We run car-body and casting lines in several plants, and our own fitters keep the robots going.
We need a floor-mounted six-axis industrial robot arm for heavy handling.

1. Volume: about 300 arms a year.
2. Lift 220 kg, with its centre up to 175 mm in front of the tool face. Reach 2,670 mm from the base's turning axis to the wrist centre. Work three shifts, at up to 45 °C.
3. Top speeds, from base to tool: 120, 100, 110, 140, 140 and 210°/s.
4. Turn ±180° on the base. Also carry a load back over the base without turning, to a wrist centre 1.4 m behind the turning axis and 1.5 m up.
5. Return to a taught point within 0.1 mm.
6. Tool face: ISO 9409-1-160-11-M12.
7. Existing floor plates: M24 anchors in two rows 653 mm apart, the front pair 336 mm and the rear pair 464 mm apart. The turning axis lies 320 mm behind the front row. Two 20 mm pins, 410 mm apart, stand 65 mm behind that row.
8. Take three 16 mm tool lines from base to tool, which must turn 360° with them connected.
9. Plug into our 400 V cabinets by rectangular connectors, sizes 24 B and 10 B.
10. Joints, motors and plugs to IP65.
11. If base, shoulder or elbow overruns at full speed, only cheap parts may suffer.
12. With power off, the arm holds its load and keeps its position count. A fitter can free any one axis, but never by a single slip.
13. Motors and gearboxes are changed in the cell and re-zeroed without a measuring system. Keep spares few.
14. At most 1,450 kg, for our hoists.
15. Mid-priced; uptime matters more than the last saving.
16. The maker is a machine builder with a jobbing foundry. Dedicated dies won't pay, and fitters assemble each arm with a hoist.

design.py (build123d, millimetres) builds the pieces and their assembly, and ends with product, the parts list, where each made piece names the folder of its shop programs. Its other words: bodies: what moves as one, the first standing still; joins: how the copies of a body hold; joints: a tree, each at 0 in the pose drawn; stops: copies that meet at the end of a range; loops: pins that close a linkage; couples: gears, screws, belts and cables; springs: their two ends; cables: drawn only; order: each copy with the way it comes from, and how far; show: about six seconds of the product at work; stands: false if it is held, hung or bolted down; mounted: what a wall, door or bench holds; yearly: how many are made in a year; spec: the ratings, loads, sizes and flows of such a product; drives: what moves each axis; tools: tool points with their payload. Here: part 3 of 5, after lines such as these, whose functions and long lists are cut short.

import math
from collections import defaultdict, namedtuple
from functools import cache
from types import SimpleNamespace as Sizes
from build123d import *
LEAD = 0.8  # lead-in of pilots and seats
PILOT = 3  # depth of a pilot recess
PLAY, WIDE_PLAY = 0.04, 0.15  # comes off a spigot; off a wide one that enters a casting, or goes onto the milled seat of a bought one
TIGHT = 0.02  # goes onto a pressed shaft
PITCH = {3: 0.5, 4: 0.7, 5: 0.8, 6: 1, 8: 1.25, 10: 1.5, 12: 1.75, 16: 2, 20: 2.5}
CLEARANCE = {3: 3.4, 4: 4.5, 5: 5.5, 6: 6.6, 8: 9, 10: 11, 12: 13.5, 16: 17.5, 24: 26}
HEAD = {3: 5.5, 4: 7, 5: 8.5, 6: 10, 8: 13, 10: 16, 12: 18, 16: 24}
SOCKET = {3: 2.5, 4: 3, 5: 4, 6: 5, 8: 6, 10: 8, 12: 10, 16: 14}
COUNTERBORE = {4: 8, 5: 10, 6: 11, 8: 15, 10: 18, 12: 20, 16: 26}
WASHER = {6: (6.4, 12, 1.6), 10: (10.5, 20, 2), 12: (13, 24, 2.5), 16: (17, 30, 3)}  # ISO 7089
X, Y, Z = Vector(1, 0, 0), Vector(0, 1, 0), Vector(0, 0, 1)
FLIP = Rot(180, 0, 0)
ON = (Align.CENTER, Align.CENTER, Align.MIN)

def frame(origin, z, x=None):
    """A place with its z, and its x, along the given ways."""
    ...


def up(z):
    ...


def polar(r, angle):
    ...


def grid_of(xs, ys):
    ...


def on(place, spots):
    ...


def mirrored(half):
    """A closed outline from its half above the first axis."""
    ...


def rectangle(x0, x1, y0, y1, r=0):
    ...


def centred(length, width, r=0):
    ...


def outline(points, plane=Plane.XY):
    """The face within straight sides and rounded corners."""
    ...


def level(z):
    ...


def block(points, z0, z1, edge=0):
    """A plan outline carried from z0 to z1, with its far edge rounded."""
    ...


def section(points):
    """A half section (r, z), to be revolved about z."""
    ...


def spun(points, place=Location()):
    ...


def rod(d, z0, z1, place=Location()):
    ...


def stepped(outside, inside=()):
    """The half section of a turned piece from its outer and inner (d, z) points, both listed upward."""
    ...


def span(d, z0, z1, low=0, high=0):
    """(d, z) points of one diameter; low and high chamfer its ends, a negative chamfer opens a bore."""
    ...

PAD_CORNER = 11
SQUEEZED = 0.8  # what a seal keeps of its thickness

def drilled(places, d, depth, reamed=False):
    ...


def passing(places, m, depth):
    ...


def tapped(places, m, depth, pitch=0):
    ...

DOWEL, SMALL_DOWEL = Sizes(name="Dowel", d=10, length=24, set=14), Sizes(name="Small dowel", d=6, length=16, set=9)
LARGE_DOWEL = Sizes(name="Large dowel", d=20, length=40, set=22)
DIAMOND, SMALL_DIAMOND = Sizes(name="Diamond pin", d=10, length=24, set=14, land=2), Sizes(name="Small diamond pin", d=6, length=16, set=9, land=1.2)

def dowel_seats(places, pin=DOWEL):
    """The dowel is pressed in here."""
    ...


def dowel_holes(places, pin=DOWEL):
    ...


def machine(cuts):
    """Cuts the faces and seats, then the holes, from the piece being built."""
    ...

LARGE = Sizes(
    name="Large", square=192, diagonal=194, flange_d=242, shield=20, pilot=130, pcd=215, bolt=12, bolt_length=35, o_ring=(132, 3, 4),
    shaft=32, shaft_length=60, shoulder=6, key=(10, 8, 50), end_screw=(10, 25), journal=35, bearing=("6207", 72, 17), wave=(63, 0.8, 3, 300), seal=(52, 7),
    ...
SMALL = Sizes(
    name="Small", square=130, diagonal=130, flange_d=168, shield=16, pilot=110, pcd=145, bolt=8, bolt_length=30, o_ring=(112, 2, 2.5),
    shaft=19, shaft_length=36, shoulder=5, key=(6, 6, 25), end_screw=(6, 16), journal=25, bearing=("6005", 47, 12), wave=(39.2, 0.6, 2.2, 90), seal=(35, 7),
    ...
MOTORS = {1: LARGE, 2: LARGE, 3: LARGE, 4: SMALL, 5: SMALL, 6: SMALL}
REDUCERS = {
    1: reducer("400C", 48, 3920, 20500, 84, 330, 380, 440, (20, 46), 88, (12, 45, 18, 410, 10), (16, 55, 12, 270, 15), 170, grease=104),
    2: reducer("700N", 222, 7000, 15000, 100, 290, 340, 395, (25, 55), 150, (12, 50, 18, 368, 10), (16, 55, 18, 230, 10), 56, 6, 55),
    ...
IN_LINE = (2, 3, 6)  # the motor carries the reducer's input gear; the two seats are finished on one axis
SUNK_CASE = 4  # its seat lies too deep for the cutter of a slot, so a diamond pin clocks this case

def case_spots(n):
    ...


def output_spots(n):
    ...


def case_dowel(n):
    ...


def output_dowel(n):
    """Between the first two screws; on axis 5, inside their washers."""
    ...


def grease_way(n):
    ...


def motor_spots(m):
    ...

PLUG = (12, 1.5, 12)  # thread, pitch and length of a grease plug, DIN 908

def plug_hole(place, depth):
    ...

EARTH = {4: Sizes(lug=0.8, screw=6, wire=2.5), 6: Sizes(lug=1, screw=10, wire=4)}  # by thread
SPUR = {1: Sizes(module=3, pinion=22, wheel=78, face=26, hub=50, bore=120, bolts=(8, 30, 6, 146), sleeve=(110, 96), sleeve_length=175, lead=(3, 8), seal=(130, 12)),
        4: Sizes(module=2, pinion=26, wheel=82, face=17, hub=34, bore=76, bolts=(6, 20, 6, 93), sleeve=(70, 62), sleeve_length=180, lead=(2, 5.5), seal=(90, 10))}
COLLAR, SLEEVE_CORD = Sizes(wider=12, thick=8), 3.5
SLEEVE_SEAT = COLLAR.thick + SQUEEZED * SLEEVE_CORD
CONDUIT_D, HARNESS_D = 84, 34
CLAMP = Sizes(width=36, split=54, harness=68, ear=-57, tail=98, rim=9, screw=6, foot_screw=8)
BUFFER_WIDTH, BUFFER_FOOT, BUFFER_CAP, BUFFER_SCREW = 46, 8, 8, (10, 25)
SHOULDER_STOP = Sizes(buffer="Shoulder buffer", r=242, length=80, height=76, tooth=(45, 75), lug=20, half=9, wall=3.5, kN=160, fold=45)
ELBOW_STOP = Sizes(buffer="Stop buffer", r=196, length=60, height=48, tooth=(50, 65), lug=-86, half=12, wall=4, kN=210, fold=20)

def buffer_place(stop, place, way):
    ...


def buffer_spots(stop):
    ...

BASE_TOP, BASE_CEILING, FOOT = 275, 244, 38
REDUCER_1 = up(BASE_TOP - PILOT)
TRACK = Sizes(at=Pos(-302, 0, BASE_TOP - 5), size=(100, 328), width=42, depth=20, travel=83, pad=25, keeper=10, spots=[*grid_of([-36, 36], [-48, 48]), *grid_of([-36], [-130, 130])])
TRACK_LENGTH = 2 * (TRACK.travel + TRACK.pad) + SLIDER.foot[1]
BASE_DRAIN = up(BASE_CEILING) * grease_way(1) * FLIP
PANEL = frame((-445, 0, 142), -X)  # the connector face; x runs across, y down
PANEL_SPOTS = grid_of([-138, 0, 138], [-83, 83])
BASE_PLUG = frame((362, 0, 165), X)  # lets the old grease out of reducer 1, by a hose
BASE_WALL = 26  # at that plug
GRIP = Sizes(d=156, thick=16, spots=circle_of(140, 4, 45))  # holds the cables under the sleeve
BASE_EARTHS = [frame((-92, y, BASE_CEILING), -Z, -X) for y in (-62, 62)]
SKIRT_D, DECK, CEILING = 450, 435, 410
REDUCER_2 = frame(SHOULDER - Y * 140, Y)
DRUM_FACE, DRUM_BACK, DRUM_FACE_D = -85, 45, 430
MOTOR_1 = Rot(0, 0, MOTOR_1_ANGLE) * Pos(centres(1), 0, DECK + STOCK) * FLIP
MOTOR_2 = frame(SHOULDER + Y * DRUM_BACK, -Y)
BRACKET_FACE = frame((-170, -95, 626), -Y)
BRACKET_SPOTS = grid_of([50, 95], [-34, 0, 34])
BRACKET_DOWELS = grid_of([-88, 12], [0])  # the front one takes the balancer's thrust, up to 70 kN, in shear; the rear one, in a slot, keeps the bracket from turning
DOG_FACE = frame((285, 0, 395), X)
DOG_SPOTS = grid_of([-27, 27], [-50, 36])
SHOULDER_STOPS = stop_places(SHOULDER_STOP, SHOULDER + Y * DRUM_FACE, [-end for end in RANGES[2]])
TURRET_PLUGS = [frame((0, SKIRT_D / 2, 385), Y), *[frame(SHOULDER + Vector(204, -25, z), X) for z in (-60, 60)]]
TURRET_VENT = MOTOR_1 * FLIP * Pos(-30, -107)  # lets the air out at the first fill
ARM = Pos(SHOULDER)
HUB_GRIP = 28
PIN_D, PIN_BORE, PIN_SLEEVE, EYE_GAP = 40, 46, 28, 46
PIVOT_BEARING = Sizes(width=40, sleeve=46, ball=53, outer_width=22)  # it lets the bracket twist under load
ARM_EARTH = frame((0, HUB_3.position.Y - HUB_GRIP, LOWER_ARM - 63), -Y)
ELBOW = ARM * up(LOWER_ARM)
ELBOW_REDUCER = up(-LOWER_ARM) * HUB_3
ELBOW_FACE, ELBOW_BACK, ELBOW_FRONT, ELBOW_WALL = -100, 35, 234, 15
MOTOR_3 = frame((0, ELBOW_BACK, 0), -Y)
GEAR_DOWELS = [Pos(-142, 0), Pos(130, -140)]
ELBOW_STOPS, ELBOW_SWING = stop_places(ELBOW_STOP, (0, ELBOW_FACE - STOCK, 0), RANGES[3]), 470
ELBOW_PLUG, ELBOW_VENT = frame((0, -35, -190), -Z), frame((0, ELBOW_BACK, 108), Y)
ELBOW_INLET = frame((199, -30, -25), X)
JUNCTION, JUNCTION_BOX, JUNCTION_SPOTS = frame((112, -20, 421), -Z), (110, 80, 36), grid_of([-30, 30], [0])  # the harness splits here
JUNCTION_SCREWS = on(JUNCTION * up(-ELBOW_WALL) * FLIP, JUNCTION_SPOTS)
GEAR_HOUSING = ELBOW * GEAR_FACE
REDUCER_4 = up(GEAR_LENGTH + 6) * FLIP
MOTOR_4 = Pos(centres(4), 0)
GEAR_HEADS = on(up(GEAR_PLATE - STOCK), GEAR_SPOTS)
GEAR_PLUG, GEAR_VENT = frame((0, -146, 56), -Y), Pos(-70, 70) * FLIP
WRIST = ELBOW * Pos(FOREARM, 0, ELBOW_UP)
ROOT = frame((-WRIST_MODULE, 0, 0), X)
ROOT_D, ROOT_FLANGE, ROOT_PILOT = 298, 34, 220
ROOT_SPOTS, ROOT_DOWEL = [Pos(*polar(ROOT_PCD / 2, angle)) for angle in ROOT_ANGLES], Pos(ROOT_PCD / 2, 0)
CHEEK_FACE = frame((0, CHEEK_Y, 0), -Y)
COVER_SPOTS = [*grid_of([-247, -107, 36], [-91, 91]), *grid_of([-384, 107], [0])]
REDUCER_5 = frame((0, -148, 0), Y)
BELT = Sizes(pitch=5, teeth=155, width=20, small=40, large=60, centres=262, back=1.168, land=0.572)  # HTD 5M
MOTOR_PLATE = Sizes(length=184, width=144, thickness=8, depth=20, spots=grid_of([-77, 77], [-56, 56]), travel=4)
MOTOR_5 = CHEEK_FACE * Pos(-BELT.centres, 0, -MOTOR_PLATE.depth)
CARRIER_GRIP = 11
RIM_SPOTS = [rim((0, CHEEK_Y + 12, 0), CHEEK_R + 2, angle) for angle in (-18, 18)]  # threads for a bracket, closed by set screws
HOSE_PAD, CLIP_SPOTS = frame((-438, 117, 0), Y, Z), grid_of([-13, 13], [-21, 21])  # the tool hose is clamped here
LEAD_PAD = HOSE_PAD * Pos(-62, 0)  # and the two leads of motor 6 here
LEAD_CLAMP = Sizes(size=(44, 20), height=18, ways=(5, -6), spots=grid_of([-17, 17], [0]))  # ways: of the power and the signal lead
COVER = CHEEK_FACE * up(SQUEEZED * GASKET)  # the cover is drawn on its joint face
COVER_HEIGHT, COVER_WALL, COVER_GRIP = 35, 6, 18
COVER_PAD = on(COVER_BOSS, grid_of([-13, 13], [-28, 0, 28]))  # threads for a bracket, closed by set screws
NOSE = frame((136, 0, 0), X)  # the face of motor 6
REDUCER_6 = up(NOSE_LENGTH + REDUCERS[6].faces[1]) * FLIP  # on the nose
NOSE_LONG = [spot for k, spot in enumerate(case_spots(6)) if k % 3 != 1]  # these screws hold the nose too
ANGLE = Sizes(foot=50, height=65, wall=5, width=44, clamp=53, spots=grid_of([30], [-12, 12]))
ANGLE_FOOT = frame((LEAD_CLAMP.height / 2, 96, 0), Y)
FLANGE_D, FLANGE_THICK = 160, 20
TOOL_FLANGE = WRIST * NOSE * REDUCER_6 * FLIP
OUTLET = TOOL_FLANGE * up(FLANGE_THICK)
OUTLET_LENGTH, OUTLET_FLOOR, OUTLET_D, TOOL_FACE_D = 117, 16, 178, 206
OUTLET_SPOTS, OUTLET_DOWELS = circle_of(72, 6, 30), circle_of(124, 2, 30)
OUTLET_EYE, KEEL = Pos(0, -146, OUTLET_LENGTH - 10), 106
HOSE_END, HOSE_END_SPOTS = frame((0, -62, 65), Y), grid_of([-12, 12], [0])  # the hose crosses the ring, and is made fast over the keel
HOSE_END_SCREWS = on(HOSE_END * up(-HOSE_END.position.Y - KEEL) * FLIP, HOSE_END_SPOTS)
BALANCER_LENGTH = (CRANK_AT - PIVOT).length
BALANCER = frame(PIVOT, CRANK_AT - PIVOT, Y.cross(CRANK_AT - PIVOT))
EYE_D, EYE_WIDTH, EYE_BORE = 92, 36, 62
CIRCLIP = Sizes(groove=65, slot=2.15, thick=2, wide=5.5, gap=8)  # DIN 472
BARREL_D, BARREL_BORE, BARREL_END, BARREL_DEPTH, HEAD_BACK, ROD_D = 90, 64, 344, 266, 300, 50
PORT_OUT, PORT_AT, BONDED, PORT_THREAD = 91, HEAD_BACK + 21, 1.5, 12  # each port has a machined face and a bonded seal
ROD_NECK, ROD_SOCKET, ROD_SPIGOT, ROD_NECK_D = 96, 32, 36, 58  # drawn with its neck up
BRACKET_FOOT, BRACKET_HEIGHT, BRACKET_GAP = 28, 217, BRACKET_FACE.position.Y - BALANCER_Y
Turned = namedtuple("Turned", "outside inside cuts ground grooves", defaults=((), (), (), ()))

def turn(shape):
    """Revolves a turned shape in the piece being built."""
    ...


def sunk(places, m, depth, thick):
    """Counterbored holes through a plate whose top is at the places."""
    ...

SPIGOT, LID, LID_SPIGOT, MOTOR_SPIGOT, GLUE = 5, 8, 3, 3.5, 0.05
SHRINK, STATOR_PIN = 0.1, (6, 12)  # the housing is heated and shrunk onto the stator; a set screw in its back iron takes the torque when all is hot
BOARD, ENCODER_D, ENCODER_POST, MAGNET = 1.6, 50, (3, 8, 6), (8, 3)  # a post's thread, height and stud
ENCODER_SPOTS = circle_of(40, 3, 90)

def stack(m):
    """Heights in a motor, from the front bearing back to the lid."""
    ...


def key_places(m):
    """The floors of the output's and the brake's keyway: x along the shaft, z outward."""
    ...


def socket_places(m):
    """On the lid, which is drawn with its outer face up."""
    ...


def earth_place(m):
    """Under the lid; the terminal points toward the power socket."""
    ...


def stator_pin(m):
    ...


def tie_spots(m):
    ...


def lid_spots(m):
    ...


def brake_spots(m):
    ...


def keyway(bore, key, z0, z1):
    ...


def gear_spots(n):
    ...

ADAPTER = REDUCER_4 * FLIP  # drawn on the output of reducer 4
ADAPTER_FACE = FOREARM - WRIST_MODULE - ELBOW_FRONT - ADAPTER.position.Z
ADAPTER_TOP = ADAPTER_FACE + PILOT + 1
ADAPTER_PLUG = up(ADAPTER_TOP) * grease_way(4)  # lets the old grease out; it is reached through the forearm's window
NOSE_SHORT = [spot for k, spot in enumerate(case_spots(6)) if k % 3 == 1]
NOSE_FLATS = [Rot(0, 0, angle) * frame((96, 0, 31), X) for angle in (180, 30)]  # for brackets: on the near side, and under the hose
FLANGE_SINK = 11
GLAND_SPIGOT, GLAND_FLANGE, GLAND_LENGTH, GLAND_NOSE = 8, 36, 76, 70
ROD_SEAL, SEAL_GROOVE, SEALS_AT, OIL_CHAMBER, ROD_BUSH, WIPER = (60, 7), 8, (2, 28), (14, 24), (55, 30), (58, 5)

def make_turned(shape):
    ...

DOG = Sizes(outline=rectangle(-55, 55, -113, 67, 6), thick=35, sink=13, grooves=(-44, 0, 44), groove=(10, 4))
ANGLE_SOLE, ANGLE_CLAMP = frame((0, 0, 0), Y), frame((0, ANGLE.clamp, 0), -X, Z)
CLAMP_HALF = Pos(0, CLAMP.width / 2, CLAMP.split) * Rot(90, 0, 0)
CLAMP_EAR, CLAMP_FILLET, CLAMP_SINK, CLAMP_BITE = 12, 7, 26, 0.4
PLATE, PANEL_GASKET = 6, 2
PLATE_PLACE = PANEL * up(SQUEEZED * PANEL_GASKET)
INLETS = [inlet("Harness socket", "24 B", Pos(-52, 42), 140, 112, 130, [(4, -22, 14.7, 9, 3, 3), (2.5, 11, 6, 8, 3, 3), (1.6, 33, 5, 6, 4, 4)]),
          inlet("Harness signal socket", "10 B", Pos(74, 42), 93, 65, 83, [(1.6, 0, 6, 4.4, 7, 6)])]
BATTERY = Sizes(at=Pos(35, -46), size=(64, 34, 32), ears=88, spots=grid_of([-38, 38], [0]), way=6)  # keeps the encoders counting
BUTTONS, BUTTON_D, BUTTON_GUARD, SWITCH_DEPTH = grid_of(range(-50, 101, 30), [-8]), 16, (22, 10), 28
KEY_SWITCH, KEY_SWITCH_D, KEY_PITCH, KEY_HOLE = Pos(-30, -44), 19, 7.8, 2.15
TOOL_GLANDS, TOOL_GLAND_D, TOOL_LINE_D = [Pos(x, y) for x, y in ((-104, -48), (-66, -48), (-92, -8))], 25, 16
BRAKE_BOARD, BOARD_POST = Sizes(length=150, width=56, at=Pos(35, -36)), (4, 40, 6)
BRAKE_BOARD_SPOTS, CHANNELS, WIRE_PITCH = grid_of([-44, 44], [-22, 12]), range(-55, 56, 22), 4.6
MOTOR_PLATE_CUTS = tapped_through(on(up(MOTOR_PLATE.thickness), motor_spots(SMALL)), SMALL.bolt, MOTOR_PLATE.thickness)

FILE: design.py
def motor_plate_face():
    with BuildSketch() as face:
        RectangleRounded(MOTOR_PLATE.length, MOTOR_PLATE.width, PAD_CORNER + 1)
        Circle(SMALL.pilot / 2 + 0.1, mode=Mode.SUBTRACT)
        with Locations(*MOTOR_PLATE.spots):
            SlotCenterToCenter(2 * MOTOR_PLATE.travel, CLEARANCE[6], mode=Mode.SUBTRACT)  # the belt is tensioned in these
    return face.sketch


def make_motor_plate():
    with BuildPart() as plate:
        extrude(motor_plate_face(), MOTOR_PLATE.thickness)
        machine(MOTOR_PLATE_CUTS)
    return plate.part


# ---------------------------------------------------------------- bought parts, to catalogue sizes
def make_round(outside, inside=()):
    return make_turned(Turned(outside, inside))


def make_ring(bore, d, z0, z1, edge=0):
    return make_round(span(d, z0, z1, edge, edge), span(bore, z0, z1, -edge, -edge))


def hexagon(flats, z0, z1):
    return block([polar(flats / math.sqrt(3), 60 * k) for k in range(6)], z0, z1)


def make_screw(m, length):
    with BuildPart() as screw:
        turn(Turned([*span(m, -length, 0, low=0.06 * m), *span(HEAD[m], 0, m, high=0.09 * m)]))
        add(hexagon(SOCKET[m], 0.45 * m, m), mode=Mode.SUBTRACT)
    return screw.part


def make_washer(m):
    return make_ring(*WASHER[m][:2], 0, WASHER[m][2])


def make_dowel(pin):
    return make_round(span(pin.d + TIGHT, 0, pin.length, 0.8, 0.8))


def make_diamond_pin(pin):
    r, half, neck = pin.d / 2, pin.land / 2, pin.set - 0.5
    with BuildPart() as diamond:
        turn(Turned([*span(pin.d + TIGHT, 0, neck, low=0.8), *span(pin.d - PLAY, neck, pin.length, high=0.8)]))
        with BuildSketch(level(neck)):
            Circle(pin.d)
            add(outline([(half, r), (-half, r), (-0.8 * r, 0), (-half, -r), (half, -r), (0.8 * r, 0)]), mode=Mode.SUBTRACT)
        extrude(amount=pin.length, mode=Mode.SUBTRACT)
    return diamond.part


def make_plug():
    with BuildPart() as plug:
        turn(Turned([*span(PLUG[0], -PLUG[2], 0, low=0.9), *span(17, 0, 3, high=0.4)]))
        add(hexagon(6, -4, 3), mode=Mode.SUBTRACT)
    return plug.part


def make_set_screw(m, length):
    with BuildPart() as screw:
        turn(Turned(span(m, -length, 0, low=0.6)))
        add(hexagon(m / 2, -3, 0), mode=Mode.SUBTRACT)
    return screw.part


def make_ring_terminal(m):
    """The wire leaves along x."""
    barrel = frame((2 * m, 0, m / 2), X)
    with BuildPart() as terminal:
        add([rod(2 * m, 0, EARTH[m].lug), block(rectangle(0, 2.5 * m, -0.3 * m, 0.3 * m), 0, EARTH[m].lug), rod(m - 0.2, 0, m, barrel)])
        add([rod(m + 0.4, -1, 2), rod(EARTH[m].wire, 0.5 * m, m, barrel)], mode=Mode.SUBTRACT)
    return terminal.part


def make_post(m, height, stud):
    with BuildPart() as post:
        add([hexagon(HEAD[m], 0, height), rod(m, -stud, 0)])
        add(rod(m, height - 2 * m, height), mode=Mode.SUBTRACT)
    return post.part


def make_key(width, height, length):
    with BuildPart() as key:
        with BuildSketch():
            SlotOverall(length, width + TIGHT)  # tight in the shaft
        extrude(amount=height)
    return key.part


def make_lip_seal(shaft, d, width):
    """The air side lies on z = 0. Lip and jacket are drawn as moulded, and press into shaft and bore."""
    r, room = shaft / 2, (d - shaft) / 2 + 0.15
    ring = [(0.93, 0), (1, 0.1), (1, 1), (0.76, 1), (0.72, 0.28)]
    lip = [(0.3, 0.28), (0.38, 0.66), (0.3, 0.95), (-0.1 * room / width, 0.72), (0.22, 0)]
    with BuildPart() as seal:
        revolve(section([*[(r + a * room, b * width) for a, b in ring], *[(r + a * width, b * width) for a, b in lip]]), Axis.Z)
    return seal.part


def make_rod_seal():
    r, big, width = ROD_D / 2, ROD_SEAL[0] / 2, ROD_SEAL[1]
    with BuildPart() as seal:
        revolve(section([(r - 0.4, 0), (r + 1.5, 0), ((r + big) / 2, 3.5), (big - 1.5, 0), (big + 0.4, 0), (big, width), (r + 0.1, width)]), Axis.Z)
    return seal.part


def make_o_ring(bore, cord):
    with BuildPart() as ring:
        Torus((bore + cord) / 2, cord / 2)
    return ring.part


def make_bearing_ring(bore, d, width, outer):
    """The balls are drawn with the outer ring, and lie in the inner ring's raceway."""
    race, play = bore + 0.32 * (d - bore), 0.03 * outer
    track = [*span(race + 2 * play, 0, width / 4 + play), *span(race - 2.4 + 2 * play, width / 4 + play, 3 * width / 4 - play), *span(race + 2 * play, 3 * width / 4 - play, width)]
    return make_round(span(d, 0, width, 0.3, 0.3), track) if outer else make_round(track, span(bore, 0, width, -0.3, -0.3))


def make_circlip():
    c = CIRCLIP
    with BuildPart() as clip:
        with BuildSketch():
            Circle(c.groove / 2)
            with Locations((0, -1)):
                Circle(c.groove / 2 - c.wide + 1, mode=Mode.SUBTRACT)
            with Locations(*grid_of([-6.5, 6.5], [3.5 - c.groove / 2])):
                Circle(2.7)
                Circle(1.25, mode=Mode.SUBTRACT)
            Rectangle(c.gap, c.groove, align=(Align.CENTER, Align.MAX), mode=Mode.SUBTRACT)
        extrude(amount=c.thick)
    return clip.part


def make_pivot_ring(outer):
    b = PIVOT_BEARING
    with BuildPart() as ring:
        with Locations(up(b.width / 2)):
            Cylinder(*((EYE_BORE / 2, b.outer_width) if outer else (b.sleeve / 2, b.width)))
            Sphere(b.ball / 2 + 0.02 * outer, mode=Mode.SUBTRACT if outer else Mode.ADD)
            Cylinder(PIN_D / 2, 2 * b.width, mode=Mode.SUBTRACT)
    return ring.part


def make_stator(m):
    ends = stack(m).back, stack(m).core
    return make_turned(Turned(span(m.stator, *ends, 0.5, 0.5), span(m.gap_d, *ends, -0.5, -0.5), drilled([stator_pin(m)], STATOR_PIN[0] + 0.1, STATOR_PIN[1] + 0.5)))


def make_wave_washer(m):
    """Three waves, at its working height."""
    bore, sheet, height, _ = m.wave
    wave = (height - sheet) / 2
    edges = [Edge.make_spline([(*polar(d / 2, angle), wave + polar(wave, 3 * angle)[0]) for angle in range(0, 360, 10)], periodic=True) for d in (bore, m.bearing[1] - 0.4)]
    with BuildPart() as washer:
        extrude(Face.make_surface_from_curves(*edges), sheet, dir=Z)
    return washer.part


def make_winding_head(m):
    with BuildPart() as head:
        revolve(section([(m.gap_d / 2 + 1.5, 0), (m.stator / 2 - 4, 0), (m.stator / 2 - 4, m.windings, 3), (m.gap_d / 2 + 1.5, m.windings, 3)]), Axis.Z)
    return head.part


def make_rotor(m):
    return make_ring(m.rotor_bore, m.gap_d - 1.6, stack(m).back, stack(m).core, 0.5)


def make_brake(m):
    """Friction flange, dust ring, armature and magnet; z = 0 is the mounting face."""
    b = m.brake
    disc = b.flange + b.disc + 0.1
    inside = [*span(b.hub + 4, 0, b.flange - 0.1), *span(b.pcd - 12, b.flange - 0.1, disc), *span(b.hub + 4, disc, b.length)]
    outside = [*span(b.d, 0, b.flange), *span(b.d - 3, b.flange, disc + b.plate), *span(b.d, disc + b.plate, b.length, high=1)]
    return make_turned(Turned(outside, inside, passing(on(up(b.length), brake_spots(m)), b.screw[0], b.length)))


def make_brake_disc(m):
    b = m.brake
    with BuildPart() as disc:
        turn(Turned([*span(b.hub, 1, b.flange), *span(b.pcd - 14, b.flange, b.flange + b.disc), *span(b.hub, b.flange + b.disc, 1 + b.hub_length)], span(b.bore, 1, 1 + b.hub_length, -0.3, -0.3)))
        add(keyway(b.bore, b.key, 0, 2 + b.hub_length), mode=Mode.SUBTRACT)
    return disc.part


def make_motor_socket(socket):
    """With the plug of its lead screwed on."""
    with BuildPart() as part:
        turn(Turned([*span(socket.thread, -LID, 0, low=1), *span(socket.d - 4, 0, 9), *span(socket.d, 9, socket.height, 1, 3)]))
        add(hexagon(socket.d - 2, 0, 4))
    return part.part


def reducer_stack(n):
    r = REDUCERS[n]
    nose, ball = r.faces[0] - 10, round(r.output / 18)
    return Sizes(nose=nose, ball=ball, first=nose + 9, last=r.length - 12, cover=r.length - 6, race=r.output + 4, seal=(r.output + r.case) / 2, ring=r.faces[1] + 8)


def make_reducer_case(n):
    r, s = REDUCERS[n], reducer_stack(n)
    outside = [*span(r.case, s.nose, r.faces[0], low=1), *span(r.flange, *r.faces, 1, 0.5), *span(r.case - PLAY, r.faces[1], s.ring - 2.3), *span(r.case - 5.6, s.ring - 2.3, s.ring + 2.3),
               *span(r.case - PLAY, s.ring + 2.3, r.length, high=1.5)]
    inside = [*span(s.seal, s.nose, s.first - 1), *span(s.race, s.first - 1, s.first + s.ball), *span(r.output - s.ball, s.first + s.ball, s.last - s.ball),
              *span(s.race, s.last - s.ball, s.cover), *span(r.bore, s.cover, r.length)]
    face, passage = up(r.faces[1]), drilled([up(r.length) * grease_way(n)], 8, 7) if r.grease else []
    return make_turned(Turned(outside, inside, [*passing(on(face, case_spots(n)), r.case_bolts[0], r.faces[1] - r.faces[0]), *dowel_seats([face * case_dowel(n)], r.pin), *passage]))


OUTPUT_GRIPS = {1: BASE_TOP - PILOT - BASE_CEILING, 2: HUB_GRIP, 3: HUB_GRIP, 4: ADAPTER_TOP, 5: CARRIER_GRIP + WASHER[10][2], 6: FLANGE_THICK - FLANGE_SINK}
INPUT_FOOT = 30
GEAR_SEATS = {1: MOTOR_1.position.Z - LARGE.shaft_length - REDUCER_1.position.Z, 4: REDUCER_4.position.Z - SMALL.shaft_length}
MOTOR_SEATS = {2: DRUM_BACK - REDUCER_2.position.Y, 3: ELBOW_BACK - ELBOW_REDUCER.position.Y, 6: REDUCER_6.position.Z}
PULLEY_PLACE = up(MOTOR_5.position.Y - REDUCER_5.position.Y) * FLIP  # the input of reducer 5 ends as a motor's shaft does


def output_holes(n):
    m, length = REDUCERS[n].output_bolts[:2]
    drain = [plug_hole(grease_way(n) * FLIP, 18)] if n in (2, 3) else []
    return [*tapped(on(FLIP, output_spots(n)), m, length - OUTPUT_GRIPS[n] + 1.5 * PITCH[m]), *drain]


def input_holes(n):
    if n in SPUR:
        return tapped(on(up(GEAR_SEATS[n] + PILOT), gear_spots(n)), SPUR[n].bolts[0], 20)
    return tapped([PULLEY_PLACE * up(SMALL.shaft_length - 0.5)], *SMALL.end_screw) if n == 5 else []


def make_reducer_output(n):
    """The carrier, with the cycloidal discs and crankshafts in it."""
    r, s = REDUCERS[n], reducer_stack(n)
    outside = [*span(r.output - PLAY, 0, s.first - 0.03, low=LEAD), *span(s.race - 2 * s.ball - 0.06, s.first - 0.03, s.last + 0.03), *span(r.output, s.last + 0.03, s.cover - 1)]
    through = SPUR[n].sleeve[0] + 2 if n in SPUR else r.bore if n == 5 else 0
    inside = [*span(through, 0, INPUT_FOOT), *span(r.bore, INPUT_FOOT, s.last - 0.03), *span(r.bore + 12, s.last - 0.03, s.cover - 1)]
    passage = drilled([grease_way(n) * FLIP], 8, r.length) if r.grease else []
    return make_turned(Turned(outside, inside[:1] + inside[3:] if through == r.bore else inside, [*output_holes(n), *dowel_holes([output_dowel(n) * FLIP], r.diamond), *passage]))


def draw_screw_seat(n):
    """In the input gear of a reducer in line."""
    return MOTOR_SEATS[n] - MOTORS[n].shaft_length - MOTORS[n].washer[1] - 2


def make_reducer_input(n):
    r, s, m = REDUCERS[n], reducer_stack(n), MOTORS[n]
    d, foot = r.bore - PLAY, INPUT_FOOT + 0.5
    collar = span(r.bore + 10, s.last, s.cover - 0.03)
    with BuildPart() as shaft:
        if n in SPUR:
            top = GEAR_SEATS[n] + PILOT
            turn(Turned([*span(d, foot, s.last), *collar, *span(d, s.cover - 0.03, top, high=LEAD)], span(SPUR[n].bore, foot, top)))
        elif n in IN_LINE:  # it hangs on the motor's shaft, and only meshes with the planet gears
            top, floor, seat, screw = MOTOR_SEATS[n] - m.shoulder, MOTOR_SEATS[n] - m.shaft_length - 1, draw_screw_seat(n), m.end_screw[0]
            turn(Turned(span(r.bore - 1, foot, top, 2, LEAD), [*span(COUNTERBORE[screw], foot, seat), *span(CLEARANCE[screw], seat, floor), *span(m.shaft, floor, top, high=-0.4)]))
            add(keyway(m.shaft, m.key, floor, top), mode=Mode.SUBTRACT)
        else:
            shoulder, end = (PULLEY_PLACE.position.Z - z for z in (m.shoulder, m.shaft_length - 0.5))
            turn(Turned([*span(m.shaft - PLAY / 2, end, shoulder, low=LEAD), *span(d, shoulder, s.last), *collar, *span(d, s.cover - 0.03, r.length)]))
            with BuildSketch(Plane(PULLEY_PLACE * key_places(m)[0])):
                SlotOverall(m.key[2], m.key[0])
            extrude(amount=m.key[1], mode=Mode.SUBTRACT)
        machine(input_holes(n))
    return shaft.part


def make_main_bearing(n):
    s = reducer_stack(n)
    return make_ring(s.race - 2 * s.ball, s.race, 0, s.ball)


def make_output_seal(n):
    return make_lip_seal(REDUCERS[n].output - PLAY, reducer_stack(n).seal, 8)


# The pulleys are drawn in their place on a motor's shaft.
PULLEY_TEETH, PULLEY_RIM, PULLEY_GROOVE = (22.5, 43.5), 1.5, (2.16, 3.4)
BELT_TOOTH = [(1.5, 0), (1.3, 1), (0.6, 1.9)]  # half width and depth


def pitch_radius(teeth):
    return teeth * BELT.pitch / 2 / math.pi


def belt_track():
    """Points and outward normals of the belt's pitch line, by the length along it from the far side of the large pulley."""
    big, small = pitch_radius(BELT.large), pitch_radius(BELT.small)
    lean = math.asin((big - small) / BELT.centres)
    wrap, run = math.pi / 2 + lean, BELT.centres * math.cos(lean)
    half = big * wrap + run + small * (math.pi - wrap)

    def at(s):
        s = s * 2 * half / (BELT.teeth * BELT.pitch) % (2 * half)
        way, s = (1, s) if s <= half else (-1, 2 * half - s)
        along = min(max(s - big * wrap, 0), run)
        angle = s / big if s < big * wrap else wrap + (s - big * wrap - along) / small
        normal = Vector(math.cos(angle), way * math.sin(angle))
        return Vector(-BELT.centres * along / run, 0) + normal * (big + (small - big) * along / run), normal
    return at


def make_belt():
    at, inner = belt_track(), []
    for k in range(BELT.teeth):
        for offset, depth in [*[(-w, h) for w, h in BELT_TOOTH], *reversed(BELT_TOOTH)]:
            point, normal = at(k * BELT.pitch + offset)
            inner.append(point - normal * (BELT.land + depth - 0.03))
    back = [point + normal * BELT.back for point, normal in (at(k * BELT.pitch) for k in range(BELT.teeth))]
    with BuildPart() as belt:
        extrude(Face(Wire.make_polygon(back), [Wire.make_polygon(inner)]), BELT.width, dir=Z)
    return belt.part


def make_pulley(teeth):
    m, r, (z0, z1), (depth, width) = SMALL, pitch_radius(teeth) - BELT.land, PULLEY_TEETH, PULLEY_GROOVE
    low, high, flanged = z0 - PULLEY_RIM, z1 + PULLEY_RIM, teeth == BELT.small  # the belt slides off the large one
    rim = [*span(2 * r + 8, low, z0), *span(2 * r, z0, z1), *span(2 * r + 8, z1, high)] if flanged else span(2 * r, low, high)
    with BuildPart() as pulley:
        turn(Turned([*span(40, m.shoulder, low), *rim], [*span(m.shaft, m.shoulder, m.shaft_length, low=-0.3), *span(m.washer[0] + 3, m.shaft_length, high)]))
        groove = block(mirrored([(r + 1, width / 2 + 0.2), (r - depth, width / 2 - 0.2, 1.2)]), *((z0, z1) if flanged else (low, high)))
        add([Rot(0, 0, 360 * k / teeth) * groove for k in range(teeth)], mode=Mode.SUBTRACT)
        add(keyway(m.shaft, m.key, 0, m.shaft_length + 1), mode=Mode.SUBTRACT)
    return pulley.part


BELLOWS = Sizes(start=BARREL_END + GLAND_LENGTH - 22, end=BALANCER_LENGTH - ROD_NECK + 24, cuff=20, root=76, crest=104, folds=13, wall=1.5, vent=6, vented=(1, 2))


def make_bellows():
    b = BELLOWS
    pitch = (b.end - b.start - 2 * b.cuff - 8) / b.folds
    folds, length = [((b.root, b.crest)[k % 2], b.cuff + 4 + pitch * k / 2) for k in range(2 * b.folds + 1)], b.end - b.start

    def profile(cuffs, wall):
        return [*span(GLAND_NOSE + cuffs, 0, b.cuff), *[(d + 2 * wall, z) for d, z in folds], *span(ROD_NECK_D + cuffs, length - b.cuff, length)]
    with BuildPart() as bellows:
        add(make_round(profile(5, b.wall), profile(-2, 0)))  # the cuffs are stretched on
        # Screened breathers in the underside of two crests let the air out and in with the stroke
        add([rod(b.vent, 0, b.crest, frame((0, 0, folds[2 * k + 1][1]), X)) for k in b.vented], mode=Mode.SUBTRACT)
    return bellows.part


STUD, BONDED_D = BONDED + PORT_THREAD, {12: 18, 18: 26}


def make_accumulator():
    with BuildPart() as part:
        revolve(section([(0, -STUD), (9, -STUD), (9, 0), (16, 0), (16, 8), (43, 8, 12), (43, 228, 16), (12, 228), (12, 240, 2), (0, 240)]), Axis.Z)
    return part.part


def make_gauge():
    with BuildPart() as gauge:
        turn(Turned([*span(12, -STUD, 0, low=0.9), *span(16, 0, 10), *span(50, 10, 32, low=2), *span(54, 32, 38, high=1.5)], [*span(0, -STUD, 36), *span(46, 36, 38)]))
        add(hexagon(19, 0, 8))
    return gauge.part


def make_charging_valve():
    with BuildPart() as valve:
        turn(Turned([*span(12, -STUD, 0, low=0.9), *span(14, 0, 24, high=1.5)]))
        add(hexagon(19, 0, 8))
    return valve.part


def make_buffer(stop):
    with BuildPart() as buffer:
        add(block(centred(stop.length, BUFFER_WIDTH, 4), 0, stop.height, 3))
        add(block(centred(stop.length - 2 * stop.wall, BUFFER_WIDTH - 2 * stop.wall, 1), BUFFER_FOOT, stop.height - BUFFER_CAP), mode=Mode.SUBTRACT)
        machine(sunk(on(up(stop.height), buffer_spots(stop)), BUFFER_SCREW[0], stop.height - BUFFER_FOOT, stop.height))
    return buffer.part


def make_track_pad():
    with BuildPart() as pad:
        add(block(centred(TRACK.width, TRACK.pad, PAD_CORNER), 0, TRACK.depth))
    return pad.part


def make_hose_nipple():
    with BuildPart() as nipple:
        turn(Turned([*span(PLUG[0], -10, 0, low=0.9), *span(13, 0, 12), *span(10, 12, 28, high=1)]))
        add(hexagon(17, 2, 9))
        add(rod(7, -10, 28), mode=Mode.SUBTRACT)
    return nipple.part


HOSE_D, CLIP = 56, Sizes(foot=(36, 52, 5), width=32, centre=46)


def make_hose_clip(bore, mouth):
    """The guide's bore opens like a trumpet; the clamp's grips the hose."""
    half, axis = CLIP.width / 2, frame((0, 0, CLIP.centre), Y)
    with BuildPart() as clip:
        Box(*CLIP.foot, align=ON)
        Box(14, CLIP.width - 8, CLIP.centre - HOSE_D / 2 - 4, align=ON)
        add(spun(rectangle(bore / 2, HOSE_D / 2 + 12, -half, half, 1)[1:3] + [(bore / 2, half, mouth), (bore / 2, -half, mouth)], axis))
        machine(passing(on(up(CLIP.foot[2]), CLIP_SPOTS), 4, CLIP.foot[2]))
    return clip.part


def make_lead_clamp():
    """The leads run along y."""
    c = LEAD_CLAMP
    with BuildPart() as clamp:
        add(block(centred(*c.size, 3), 0, c.height, 1))
        add([rod(d - 0.4, -c.size[1], c.size[1], frame((x, 0, c.height / 2), Y)) for x, d in zip(c.ways, (SMALL.lead, SIGNAL_D))], mode=Mode.SUBTRACT)
        machine(passing(on(up(c.height), c.spots), 4, c.height))
    return clamp.part


HOSE_END_FLOOR = 18
HOSE_END_HOLES = tapped(on(FLIP, HOSE_END_SPOTS), 6, 12.5)


def make_hose_end():
    """A cup whose ribs grip the hose; the lines leave by its slot."""
    with BuildPart() as cup:
        turn(Turned(span(HOSE_D + 8, 0, 44, 1, 1), [*span(0, 0, HOSE_END_FLOOR), *span(HOSE_D - 0.4, HOSE_END_FLOOR, 44, high=-1.5)]))
        add(block(rectangle(-18, 18, -40, 0), HOSE_END_FLOOR, 45), mode=Mode.SUBTRACT)
        machine(HOSE_END_HOLES)
    return cup.part


def make_inlet(each):
    length, width = each.opening
    with BuildPart() as socket:
        add([block(centred(*each.flange, 4), 0, 4), block(centred(length + 6, 42, 5), 4, each.height, 2), block(centred(length - 6, width - 2, 2), -14, 0)])
        add(block(centred(length - 6, 32, 3), 12, each.height + 1), mode=Mode.SUBTRACT)
        for d, x, *field in each.pins:
            with Locations(Pos(x, 0, 12)), GridLocations(*field):
                Cylinder(d / 2, 12, align=ON)
        machine(passing(on(up(4), each.spots), 4, 4))
    return socket.part


def make_battery_box():
    length, width, height = BATTERY.size
    with BuildPart() as box:
        add([block(centred(BATTERY.ears, 14, 4), 0, 4), block(centred(length, width, 5), 0, height, 3)])
        machine(passing(on(up(4), BATTERY.spots), 4, 4))
    return box.part


def make_button():
    d, height = BUTTON_GUARD
    return make_round([*span(12, -SWITCH_DEPTH, -18), *span(BUTTON_D, -18, 0), *span(d, 0, height, high=0.8)], [*span(0, -SWITCH_DEPTH, 2), *span(d - 5, 2, height, high=-0.8)])


def make_key_switch():
    """Drawn with its key out."""
    with BuildPart() as switch:
        turn(Turned([*span(15, -SWITCH_DEPTH, -18), *span(KEY_SWITCH_D, -18, 0), *span(22, 0, 4, high=1.5)]))
        add(block(centred(2, 8), -6, 5), mode=Mode.SUBTRACT)
    return switch.part


def make_cable_gland():
    with BuildPart() as gland:
        turn(Turned([*span(TOOL_GLAND_D, -8, 0), *span(26, 0, 26, high=2.5)]))
        add([hexagon(29, 0, 4), hexagon(29, 10, 20)])
        add(rod(TOOL_LINE_D + 0.4, -9, 27), mode=Mode.SUBTRACT)
    return gland.part


# x, y and diameter in sleeve 1: the harness, three tool lines, the power and signal leads of motors 1 and 2, and the gauge's lead
SIGNAL_D, GAUGE_LEAD = 7, 5
SLEEVE_WAYS = [(-20, -12, HARNESS_D), (27, -15, TOOL_LINE_D), (33, 4, TOOL_LINE_D), (12, -28, TOOL_LINE_D), (-20, 26, LARGE.lead), (-34, 16, SIGNAL_D), (2, 32, LARGE.lead), (16, 24, SIGNAL_D),
               (8, 4, GAUGE_LEAD)]


def make_cable_grip():
    with BuildPart() as grip:
        add(rod(GRIP.d, -GRIP.thick, 0))
        add([rod(d + 0.4, -GRIP.thick, 0, Pos(x, y)) for x, y, d in SLEEVE_WAYS], mode=Mode.SUBTRACT)
        machine(passing(GRIP.spots, 6, GRIP.thick))
    return grip.part


def make_grommet():
    return make_round([(32, -32), *span(35.4, -29, -28), *span(34, -28, 0), *span(40, 0, 2, high=1)], span(24, -32, 2, -1, -1))


JUNCTION_HOLES = tapped(on(FLIP, JUNCTION_SPOTS), 5, 12)


def make_junction_box():
    with BuildPart() as box:
        add(block(rectangle(-JUNCTION_BOX[0] / 2, JUNCTION_BOX[0] / 2, -JUNCTION_BOX[1] / 2, JUNCTION_BOX[1] / 2, 6), 0, JUNCTION_BOX[2], 3))
        machine(JUNCTION_HOLES)
    return box.part


SUPPORT_RING, SUPPORT_FOOT = frame((-2, 52, CLAMP.split + 4), (-0.62, 0.79, 0), Z), 12  # the conduit ends here


def make_conduit_support():
    with BuildPart() as support:
        add(block([(CLAMP.tail + 10, -18, 6), (CLAMP.tail + 10, 18, 6), (36, 92, 6), (10, 70, 6), (CLAMP.harness - 14, -18, 6)], 0, SUPPORT_FOOT))
        add(block([(56, 52), (40, 84), (14, 72), (34, 46)], 2, CLAMP.split))
        add(spun(stepped([*span(CONDUIT_D + 12, -26, 2), *span(CONDUIT_D + 22, 2, 26, 2, 2)]), SUPPORT_RING))
        add(rod(CONDUIT_D + 1, -70, 70, SUPPORT_RING), mode=Mode.SUBTRACT)
        machine([*passing([Pos(CLAMP.harness, 0, SUPPORT_FOOT)], CLAMP.foot_screw, SUPPORT_FOOT), *passing([Pos(CLAMP.tail, 0, SUPPORT_FOOT)], CLAMP.screw, SUPPORT_FOOT)])
    return support.part


# ---------------------------------------------------------------- where each copy goes, and in what order
PLACES, BODIES, JOINS, ORDER = defaultdict(list), defaultdict(list), [], []
LINKS = ["base", "turret", "lower arm", "elbow", "forearm", "wrist", "flange"]
BODIES["base"] = []
REDUCER_PLACES = {1: REDUCER_1, 2: REDUCER_2, 3: ELBOW * ELBOW_REDUCER, 4: GEAR_HOUSING * REDUCER_4, 5: WRIST * REDUCER_5, 6: WRIST * NOSE * REDUCER_6}
MOTOR_PLACES = {1: MOTOR_1, 2: MOTOR_2, 3: ELBOW * MOTOR_3, 4: GEAR_HOUSING * MOTOR_4, 5: WRIST * MOTOR_5, 6: WRIST * NOSE}
MOTOR_LINKS = {1: "turret", 2: "turret", 3: "elbow", 4: "elbow", 5: "forearm", 6: "wrist"}
CASE_LINKS = {1: "turret", 2: "turret", 3: "elbow", 4: "elbow", 5: "wrist", 6: "wrist"}
OUTPUT_LINKS = {1: "base", 2: "lower arm", 3: "lower arm", 4: "forearm", 5: "forearm", 6: "flange"}
INPUT_BODIES = {1: "centre gear 1", 2: "rotor 2", 3: "rotor 3", 4: "centre gear 4", 5: "input 5", 6: "rotor 6"}
NAMES = {}  # the copies that drives and couples refer to


def numbers(vector):
    return [round(v, 6) + 0.0 for v in vector]


def way(place, along=Z):
    return numbers((place * Pos(along)).position - place.position)


def put(piece, body, *places):
    names = [f"{piece}-{len(PLACES[piece]) + k + 1}" for k in range(len(places))]
    PLACES[piece] += places
    BODIES[body] += names
    return names


def copies(piece, shape):
    return [place * shape for place in PLACES[piece]]


def join(names, other, how):
    JOINS.extend([name, other[0], how] for name in names)
    return names


def step(names, place=None, travel=0):
    """The copies come down the z of the place."""
    return {"put": names, "from": way(place), "travel": travel} if place else {"put": names}


def group(name, steps):
    ORDER.append({"group": name, "steps": steps})
    return ["@" + name]


def screws(m, length, body, places):
    """Class 12.9, set with locking compound, which also seals the threads that reach a closed room."""
    return step(put(f"Screw M{m}x{length}", body, *places), places[0], length + 4)


def washered(m, body, places):
    """Hardened washers, which spread a screw's load on aluminium or bronze; returns their step and the heads' places."""
    return step(put(f"Washer M{m}", body, *places), places[0], 6), [place * up(WASHER[m][2]) for place in places]


def dowels(body, piece, places, pin=DOWEL, travel=30):
    """Pressed into the piece, whose face is at the places."""
    return step(join(put(pin.name, body, *[place * up(-pin.set) for place in places]), piece, "press"), places[0], travel)


def plugs(body, places):
    return [step(put("Grease plug", body, place), place, 20) for place in places]


def earth(m, body, places):
    return [step(put(f"Ring terminal M{m}", body, *places), places[0], 8), screws(m, EARTH[m].screw, body, [place * up(EARTH[m].lug) for place in places])]


def fit_key(key, body, place, shaft):
    return step(join(put("Key {}x{}x{}".format(*key), body, place), shaft, "press"), place, 8)


def bearing(name, inner_body, outer_body, place):
    return put(f"{name} inner ring", inner_body, place), put(f"{name} outer ring", outer_body, place)


def motor(n):
    """Builds the motor of axis n on the bench; returns its steps. Shield and lid are set in liquid gasket"""
    m, place, body, rotor = MOTORS[n], MOTOR_PLACES[n], MOTOR_LINKS[n], f"rotor {n}"
    s, size, back = stack(m), f"{m.name} motor", place * FLIP
    shaft, housing, shield = put(f"{size} shaft", rotor, place), put(f"{size} housing", body, place), put(f"{size} shield", body, place)
    magnets = join(put(f"{m.name} rotor", rotor, place), shaft, "glue")
    stator = join(put(f"{m.name} stator", body, place), housing, "press")
    windings = put(f"{m.name} winding head", body, place * up(s.core), place * up(s.back) * FLIP)
    front, rear = (bearing(f"Bearing {m.bearing[0]}", rotor, body, place * up(z)) for z in (s.front, s.wall - m.bearing[2]))
    join(front[0] + rear[0], shaft, "press")
    NAMES["motor", n], NAMES["shaft", n] = stator + magnets, shaft
    carrier = join(put("Magnet carrier", rotor, place * up(s.tail)), shaft, "glue")
    rotor_group = group(f"rotor {n}", [
        step(shaft), step(magnets, back, 230), step(front[0] + front[1], place, 100), step(rear[0] + rear[1], back, 120),
        step(carrier, back, 10), step(join(put("Encoder magnet", rotor, place * up(s.tail)), carrier, "glue"), back, 10)])
    seal = join(put(f"Shaft seal {m.journal}", body, place * up(MOTOR_SPIGOT - m.seal[1] - 0.3)), shield, "press")
    shield_group = group(f"shield {n}", [step(shield), step(seal, place, 12)])
    lid, board, brake = place * up(s.rear) * FLIP, place * up(s.board), place * up(s.brake) * FLIP
    lid_group = group(f"lid {n}", [
        step(put(f"{size} lid", body, lid)), step(put("Encoder post", body, *on(board * up(-ENCODER_POST[1]), ENCODER_SPOTS)), place, 10),
        step(put("Encoder board", body, board), place, 10), screws(3, 6, body, on(board * up(BOARD), ENCODER_SPOTS)),
        *[step(put(name, body, lid * spot), lid, 14) for name, spot in zip((f"{m.name} power socket", "Signal socket"), socket_places(m))], *earth(4, body, [lid * earth_place(m)])])
    brake_key = fit_key(m.brake.key, rotor, place * key_places(m)[1], shaft)
    return [
        step(housing), step(stator + windings, place, 150), step(put("Set screw M6x12", body, place * stator_pin(m)), place * stator_pin(m), 16),
        step(put(f"{m.name} wave washer", body, place * up(s.wall - m.bearing[2] - m.wave[2])), place, 170), step(rotor_group, place, 270), step(shield_group, place, 100),
        screws(*m.tie, body, on(place * up(-m.tie[0] - 0.5), tie_spots(m))),
        {"put": brake_key["put"], "path": [way(place, X * 8), way(place, Z * -130)]},
        step(put(f"{m.name} brake", body, brake) + put(f"{m.name} brake disc", rotor, brake), back, 110),
        screws(*m.brake.screw, body, on(brake * up(m.brake.length), brake_spots(m))),
        step(lid_group, back, 40), screws(*m.lid_screw, body, on(lid * up(LID), lid_spots(m))),
        step(put(f"{size} O-ring", body, place * up(-SQUEEZED * m.o_ring[1] / 2)), place, 70), fit_key(m.key, rotor, place * key_places(m)[0], shaft)]


def on_shaft(m, names, body, place):
    """A pinion or pulley goes on over the key, and an end screw holds it."""
    end = place * up(m.shaft_length)
    return [step(names, place, m.shaft_length + 10), step(put(f"{m.name} end washer", body, end), place, 20), screws(*m.end_screw, body, [end * up(m.washer[1])])]


def pinion(n):
    return on_shaft(MOTORS[n], put(f"Pinion {n}", f"rotor {n}", MOTOR_PLACES[n]), f"rotor {n}", MOTOR_PLACES[n])


def input_gear(n):
    """It comes with the reducer, and is drawn onto the motor's shaft."""
    place, back = REDUCER_PLACES[n], REDUCER_PLACES[n] * FLIP
    screw = screws(*MOTORS[n].end_screw, INPUT_BODIES[n], [place * up(draw_screw_seat(n)) * FLIP])
    return [step(put(f"Reducer {n} input", INPUT_BODIES[n], place), back, 70), screw | {"travel": 130}]


def motor_screws(n, length=0):
    m = MOTORS[n]
    return screws(m.bolt, length or m.bolt_length, MOTOR_LINKS[n], on(MOTOR_PLACES[n] * up(-m.shield) * FLIP, motor_spots(m)))


def fit_motor(n, steps):
    return [step(group(f"motor {n}", steps), MOTOR_PLACES[n] * FLIP, 260), motor_screws(n)]


def gear_turn(n):
    return Rot(0, 0, 180 / SPUR[n].wheel)

def reducer_unit(n):
    """The bought unit, with the dowel of its case, and the centre gear of a hollow axis on it."""
    place, s, name, case = REDUCER_PLACES[n], reducer_stack(n), f"Reducer {n}", CASE_LINKS[n]
    shaft = place * gear_turn(n) if n in SPUR else place
    fixed, output, pin = put(f"{name} case", case, place), put(f"{name} output", OUTPUT_LINKS[n], place), DIAMOND if n == SUNK_CASE else REDUCERS[n].pin
    parts = [*fixed, *output, *([] if n in IN_LINE else put(f"{name} input", INPUT_BODIES[n], shaft)),
             *put(f"{name} main bearing", case, place * up(s.first), place * up(s.last - s.ball)), *put(f"{name} seal", case, place * up(s.nose)), *put(f"{name} O-ring", case, place * up(s.ring))]
    steps = [step(parts), dowels(case, fixed, [place * up(REDUCERS[n].faces[1]) * case_dowel(n)], pin, 120)]
    if n in SPUR:
        g, gear = SPUR[n], shaft * up(GEAR_SEATS[n])
        steps += [step(put(f"Centre gear {n}", INPUT_BODIES[n], gear), place, 20), screws(*g.bolts[:2], INPUT_BODIES[n], on(gear * up(g.face - g.bolts[0] - 1), gear_spots(n)))]
    elif REDUCERS[n].grease:  # the old grease leaves through the lower arm's hub
        steps += plugs(OUTPUT_LINKS[n], [place * grease_way(n) * FLIP])
    return group(f"reducer {n}", steps)


def case_heads(n, spots):
    return on(REDUCER_PLACES[n] * up(REDUCERS[n].faces[0]) * FLIP, spots)


def fit_reducer(n):
    return [step(reducer_unit(n), REDUCER_PLACES[n] * FLIP, 200), screws(*REDUCERS[n].case_bolts[:2], CASE_LINKS[n], case_heads(n, case_spots(n)))]


def fit_output_dowel(n, piece):
    """It is pressed into the piece that takes the output, on the bench, so that no press bears on the reducer's main bearings."""
    return dowels(OUTPUT_LINKS[n], piece, [REDUCER_PLACES[n] * output_dowel(n)], REDUCERS[n].diamond)


def output_screws(n):
    return screws(*REDUCERS[n].output_bolts[:2], OUTPUT_LINKS[n], on(REDUCER_PLACES[n] * up(-OUTPUT_GRIPS[n]) * FLIP, output_spots(n)))


def sleeve_seal(n, body, housing, floor):
    """In its recess, with its back at the place; the open side faces the grease."""
    return join(put(f"Sleeve seal {n}", body, floor), housing, "press")


def fit_sleeve(n, body, place):
    """The place lies on the floor of the recess."""
    ring = place * up((COLLAR.thick + SLEEVE_SEAT) / 2)
    return [step(put(f"Cable sleeve {n}", body, place), place, 20), step(put(f"Sleeve O-ring {n}", body, ring), place, SPUR[n].sleeve_length)]


def fit_buffers(body, stop, places):
    return [each for place in places for each in (
        step(put(stop.buffer, body, place), place, 20), screws(*BUFFER_SCREW, body, on(place * up(BUFFER_FOOT), buffer_spots(stop))) | {"travel": stop.height + 20})]


def fit_clamp(body, place):
    top = place * up(CLAMP.split + CLAMP_EAR - 0.5)
    return [step(put("Clamp saddle", body, place * CLAMP_HALF), place, 10), screws(CLAMP.foot_screw, 35, body, [place * Pos(CLAMP.harness, 0, CLAMP.split - CLAMP_SINK - 6)]),
            step(put("Clamp cap", body, place * CLAMP_HALF), place, 10),
            screws(CLAMP.screw, 25, body, [top * Pos(CLAMP.ear, 0)]), screws(CLAMP.screw, 75, body, [top * Pos(CLAMP.tail, 0)])]


def fit_lead_clamp(body, place):
    return [step(put("Lead clamp", body, place), place, 10), screws(4, 25, body, on(place * up(LEAD_CLAMP.height), LEAD_CLAMP.spots))]


ANGLE_PLACE = WRIST * Pos(ANGLE_FOOT.position)
NIPPLES = [BASE_DRAIN, BASE_PLUG * up(-BASE_WALL) * FLIP]


def base_steps():
    base, plate, floor = put("Base", "base", Location()), PLATE_PLACE, TRACK.at * up(-TRACK.depth)
    face, board = plate * up(PLATE), plate * BRAKE_BOARD.at * up(-BOARD_POST[1]) * FLIP
    panel = group("connector plate", [
        step(put("Connector plate", "base", plate)), *[step(put(each.name, "base", face * each.at), face, 30) for each in INLETS], step(put("Battery box", "base", face * BATTERY.at), face, 10),
        screws(4, 10, "base", [spot for each in (*INLETS, BATTERY) for spot in on(face * up(4) * each.at, each.spots)]),
        step(put("Brake button", "base", *on(face, BUTTONS)), face, 40), step(put("Release key switch", "base", face * KEY_SWITCH), face, 40),
        step(put("Cable gland", "base", *on(face, TOOL_GLANDS)), face, 20),
        step(put("Board post", "base", *[plate * BRAKE_BOARD.at * spot * FLIP for spot in BRAKE_BOARD_SPOTS]), board, 12), step(put("Brake board", "base", board), board, 10),
        screws(4, 8, "base", [plate * BRAKE_BOARD.at * spot * up(-BOARD_POST[1] - BOARD) * FLIP for spot in BRAKE_BOARD_SPOTS])])
    return [step(base), fit_output_dowel(1, base), *fit_sleeve(1, "base", REDUCER_1 * up(-SLEEVE_SEAT)), *plugs("base", [BASE_PLUG]), *earth(6, "base", BASE_EARTHS),
            *[step(put("Hose nipple", "base", place), place, 14) for place in NIPPLES],
            step(join(put("Track pad", "base", *on(floor, grid_of([0], [s * (TRACK_LENGTH - TRACK.pad) / 2 for s in (-1, 1)]))), base, "glue"), floor, 30),
            step(put("Stop slider", "stop slider", floor), floor, 30),
            step(put("Track plate", "base", TRACK.at), floor, 50), screws(10, 30, "base", on(TRACK.at * up(TRACK.keeper), TRACK.spots)),
            step(put("Cable grip", "base", up(BASE_CEILING)), FLIP, 20), screws(6, 25, "base", on(up(BASE_CEILING - GRIP.thick) * FLIP, GRIP.spots)),
            step(put("Connector gasket", "base", PANEL), PANEL, 10), step(panel, PANEL, 80), screws(6, 16, "base", on(face, PANEL_SPOTS))]


def turret_steps():
    turret, seal = put("Turret", "turret", Location()), up(CEILING + SPUR[1].seal[1] + 0.5) * FLIP
    drive = group("turret", [step(turret), step(sleeve_seal(1, "turret", turret, seal), seal, 130), *fit_reducer(1)])
    return [step(drive, REDUCER_1, 220), output_screws(1), *fit_motor(1, motor(1) + pinion(1)), *fit_reducer(2), *fit_motor(2, motor(2) + input_gear(2)), *plugs("turret", [*TURRET_PLUGS, TURRET_VENT]),
            step(put("Stop dog", "turret", DOG_FACE), DOG_FACE, 30), screws(12, 40, "turret", on(DOG_FACE * up(DOG.thick - DOG.sink), DOG_SPOTS)),
            *fit_buffers("turret", SHOULDER_STOP, [buffer_place(SHOULDER_STOP, *stop) for stop in SHOULDER_STOPS]),
            dowels("turret", turret, on(BRACKET_FACE, BRACKET_DOWELS), LARGE_DOWEL), step(put("Balancer bracket", "turret", BRACKET_FACE), BRACKET_FACE, 40), screws(16, 55, "turret", on(BRACKET_FACE * up(BRACKET_FOOT), BRACKET_SPOTS))]


def arm_steps():
    elbow = group("elbow", [
        step(put("Elbow housing", "elbow", ELBOW)), *fit_reducer(3), *fit_motor(3, motor(3) + input_gear(3)),
        *fit_buffers("elbow", ELBOW_STOP, [ELBOW * buffer_place(ELBOW_STOP, *stop) for stop in ELBOW_STOPS]), *plugs("elbow", on(ELBOW, [ELBOW_PLUG, ELBOW_INLET, ELBOW_VENT])),
        {"put": put("Junction box", "elbow", ELBOW * JUNCTION), "path": [[0, 0, -70], [200, 0, 0]]}, screws(5, 25, "elbow", on(ELBOW, JUNCTION_SCREWS)),
        dowels("elbow", ["Elbow housing-1"], on(GEAR_HOUSING, GEAR_DOWELS))])
    housing, seal = put("Gear housing", "elbow", GEAR_HOUSING), GEAR_HOUSING * up(0.5)
    adapter = put("Forearm adapter", "forearm", GEAR_HOUSING * ADAPTER)
    sleeve = GEAR_HOUSING * ADAPTER * up(SLEEVE_SEAT) * FLIP
    output = group("adapter", [step(adapter), fit_output_dowel(4, adapter), dowels("forearm", adapter, [GEAR_HOUSING * ADAPTER * up(ADAPTER_FACE) * ROOT_DOWEL]),
                               *fit_sleeve(4, "forearm", sleeve), *plugs("forearm", [GEAR_HOUSING * ADAPTER * ADAPTER_PLUG])])
    drive = group("gear housing", [
        step(housing), step(sleeve_seal(4, "elbow", housing, seal), seal * FLIP, 20), *fit_reducer(4), *fit_motor(4, motor(4) + pinion(4)),
        step(output, GEAR_HOUSING, 210), output_screws(4), *plugs("elbow", on(GEAR_HOUSING, [GEAR_PLUG, GEAR_VENT]))])
    arm = put("Lower arm", "lower arm", ARM)
    return [step(group("lower arm", [step(arm), fit_output_dowel(2, arm), fit_output_dowel(3, arm)]), REDUCER_2 * FLIP, 200), output_screws(2), step(elbow, REDUCER_PLACES[3], 200), output_screws(3),
            *earth(6, "lower arm", [ARM * ARM_EARTH]),
            step(drive, GEAR_HOUSING, 240), screws(12, 45, "elbow", on(GEAR_HOUSING, GEAR_HEADS))]


def wrist_steps():
    nose, clip = WRIST * NOSE, WRIST * NOSE * NOSE_FLATS[1]
    roll = group("wrist nose", [step(put("Wrist nose", "wrist", nose)), *fit_motor(6, motor(6) + input_gear(6)), step(reducer_unit(6), nose, 80), screws(8, 35, "wrist", case_heads(6, NOSE_SHORT))])
    flange = put("Tool flange", "flange", TOOL_FLANGE)
    pinned = group("tool flange", [step(flange), fit_output_dowel(6, flange), dowels("flange", flange, on(OUTLET, OUTLET_DOWELS))])
    wrist = group("wrist", [
        step(put("Wrist body", "wrist", WRIST)), *fit_reducer(5), dowels("wrist", ["Wrist body-1"], [nose * case_dowel(6)], SMALL_DOWEL), step(roll, nose, 240), screws(8, 90, "wrist", case_heads(6, NOSE_LONG)),
        step(pinned, nose, 20), output_screws(6),
        step(put("Lead angle", "wrist", ANGLE_PLACE), WRIST * ANGLE_FOOT, 10), screws(5, 12, "wrist", on(WRIST * ANGLE_FOOT * up(ANGLE.wall), ANGLE.spots)), *fit_lead_clamp("wrist", ANGLE_PLACE * ANGLE_CLAMP),
        step(put("Hose clip", "wrist", clip), clip, 10), screws(4, 12, "wrist", on(clip * up(CLIP.foot[2]), CLIP_SPOTS))])
    ring, eye = put("Outlet ring", "flange", OUTLET), OUTLET * OUTLET_EYE
    washers, heads = washered(12, "flange", on(OUTLET * up(OUTLET_FLOOR), OUTLET_SPOTS))
    return wrist, [step(ring, nose, 20), washers | {"travel": OUTLET_LENGTH}, screws(12, 35, "flange", heads), step(join(put("Grommet", "flange", eye), ring, "snap"), eye, 40),
                   {"put": put("Hose end fitting", "flange", OUTLET * HOSE_END), "path": [way(OUTLET, Y * 40), way(OUTLET, Z * 90)]}, screws(6, 55, "flange", on(OUTLET, HOSE_END_SCREWS))]


def forearm_steps():
    (wrist, outlet), place, pulley = wrist_steps(), MOTOR_PLACES[5], REDUCER_PLACES[5] * PULLEY_PLACE
    drive = group("motor 5", [*motor(5), step(put("Motor plate", "forearm", place), place, 50), motor_screws(5, 25),
                              *on_shaft(SMALL, put("Motor pulley", "rotor 5", place), "rotor 5", place)])
    slots, root = on(place * up(MOTOR_PLATE.thickness), MOTOR_PLATE.spots), WRIST * ROOT * up(ROOT_FLANGE)
    clamp, lifted, forearm = WRIST * HOSE_PAD, root * up(WASHER[10][2]), put("Forearm", "forearm", WRIST)
    return [step(group("forearm", [step(forearm), fit_output_dowel(5, forearm)]), WRIST * ROOT, 30),
            *[{"put": put("Washer M10", "forearm", root * spot), "path": [way(root, spot.position)]} for spot in ROOT_SPOTS],
            *[{"put": put("Screw M10x55", "forearm", lifted * spot), "path": [way(root, Z * 58), way(root, spot.position)]} for spot in ROOT_SPOTS],
            *fit_lead_clamp("forearm", WRIST * LEAD_PAD), step(put("Hose clamp", "forearm", clamp), clamp, 10), screws(4, 12, "forearm", on(clamp * up(CLIP.foot[2]), CLIP_SPOTS)),
            {"put": wrist, "path": [[0, 125, 0], [300, 0, 0]]}, washered(10, "forearm", on(REDUCER_PLACES[5] * up(-CARRIER_GRIP) * FLIP, output_spots(5)))[0] | {"travel": 16}, output_screws(5),
            {"put": fit_key(SMALL.key, "input 5", pulley * key_places(SMALL)[0], ["Reducer 5 input-1"])["put"], "path": [way(pulley, X * 6), way(pulley, Z * 60)]},
            *on_shaft(SMALL, put("Reducer pulley", "input 5", pulley), "input 5", pulley),
            step(drive, place, 260), step(put("Washer M6", "forearm", *slots), place, 20), screws(6, 20, "forearm", [spot * up(WASHER[6][2]) for spot in slots]),
            {"put": put("Belt", "forearm", pulley * up(PULLEY_TEETH[0] + 0.5)), "in_place": "wound"},  # it is slipped on with the motor slid forward
            step(put("Cover gasket", "forearm", WRIST * CHEEK_FACE), place, 40), step(put("Cover", "forearm", WRIST * COVER), place, 50),
            screws(8, 35, "forearm", on(WRIST * COVER * up(COVER_GRIP), COVER_SPOTS)), step(put("Set screw M5x8", "forearm", *on(WRIST * COVER, COVER_PAD)), place, 12),
            *[step(put("Set screw M5x8", "forearm", spot * up(-0.5)), spot, 12) for spot in on(WRIST, RIM_SPOTS)], *outlet]


def fit_port(name, m, port):
    place = BALANCER * port
    return [step(put(f"Bonded seal M{m}", "balancer barrel", place), place, 8), step(put(name, "balancer barrel", place * up(BONDED)), place, 20)]
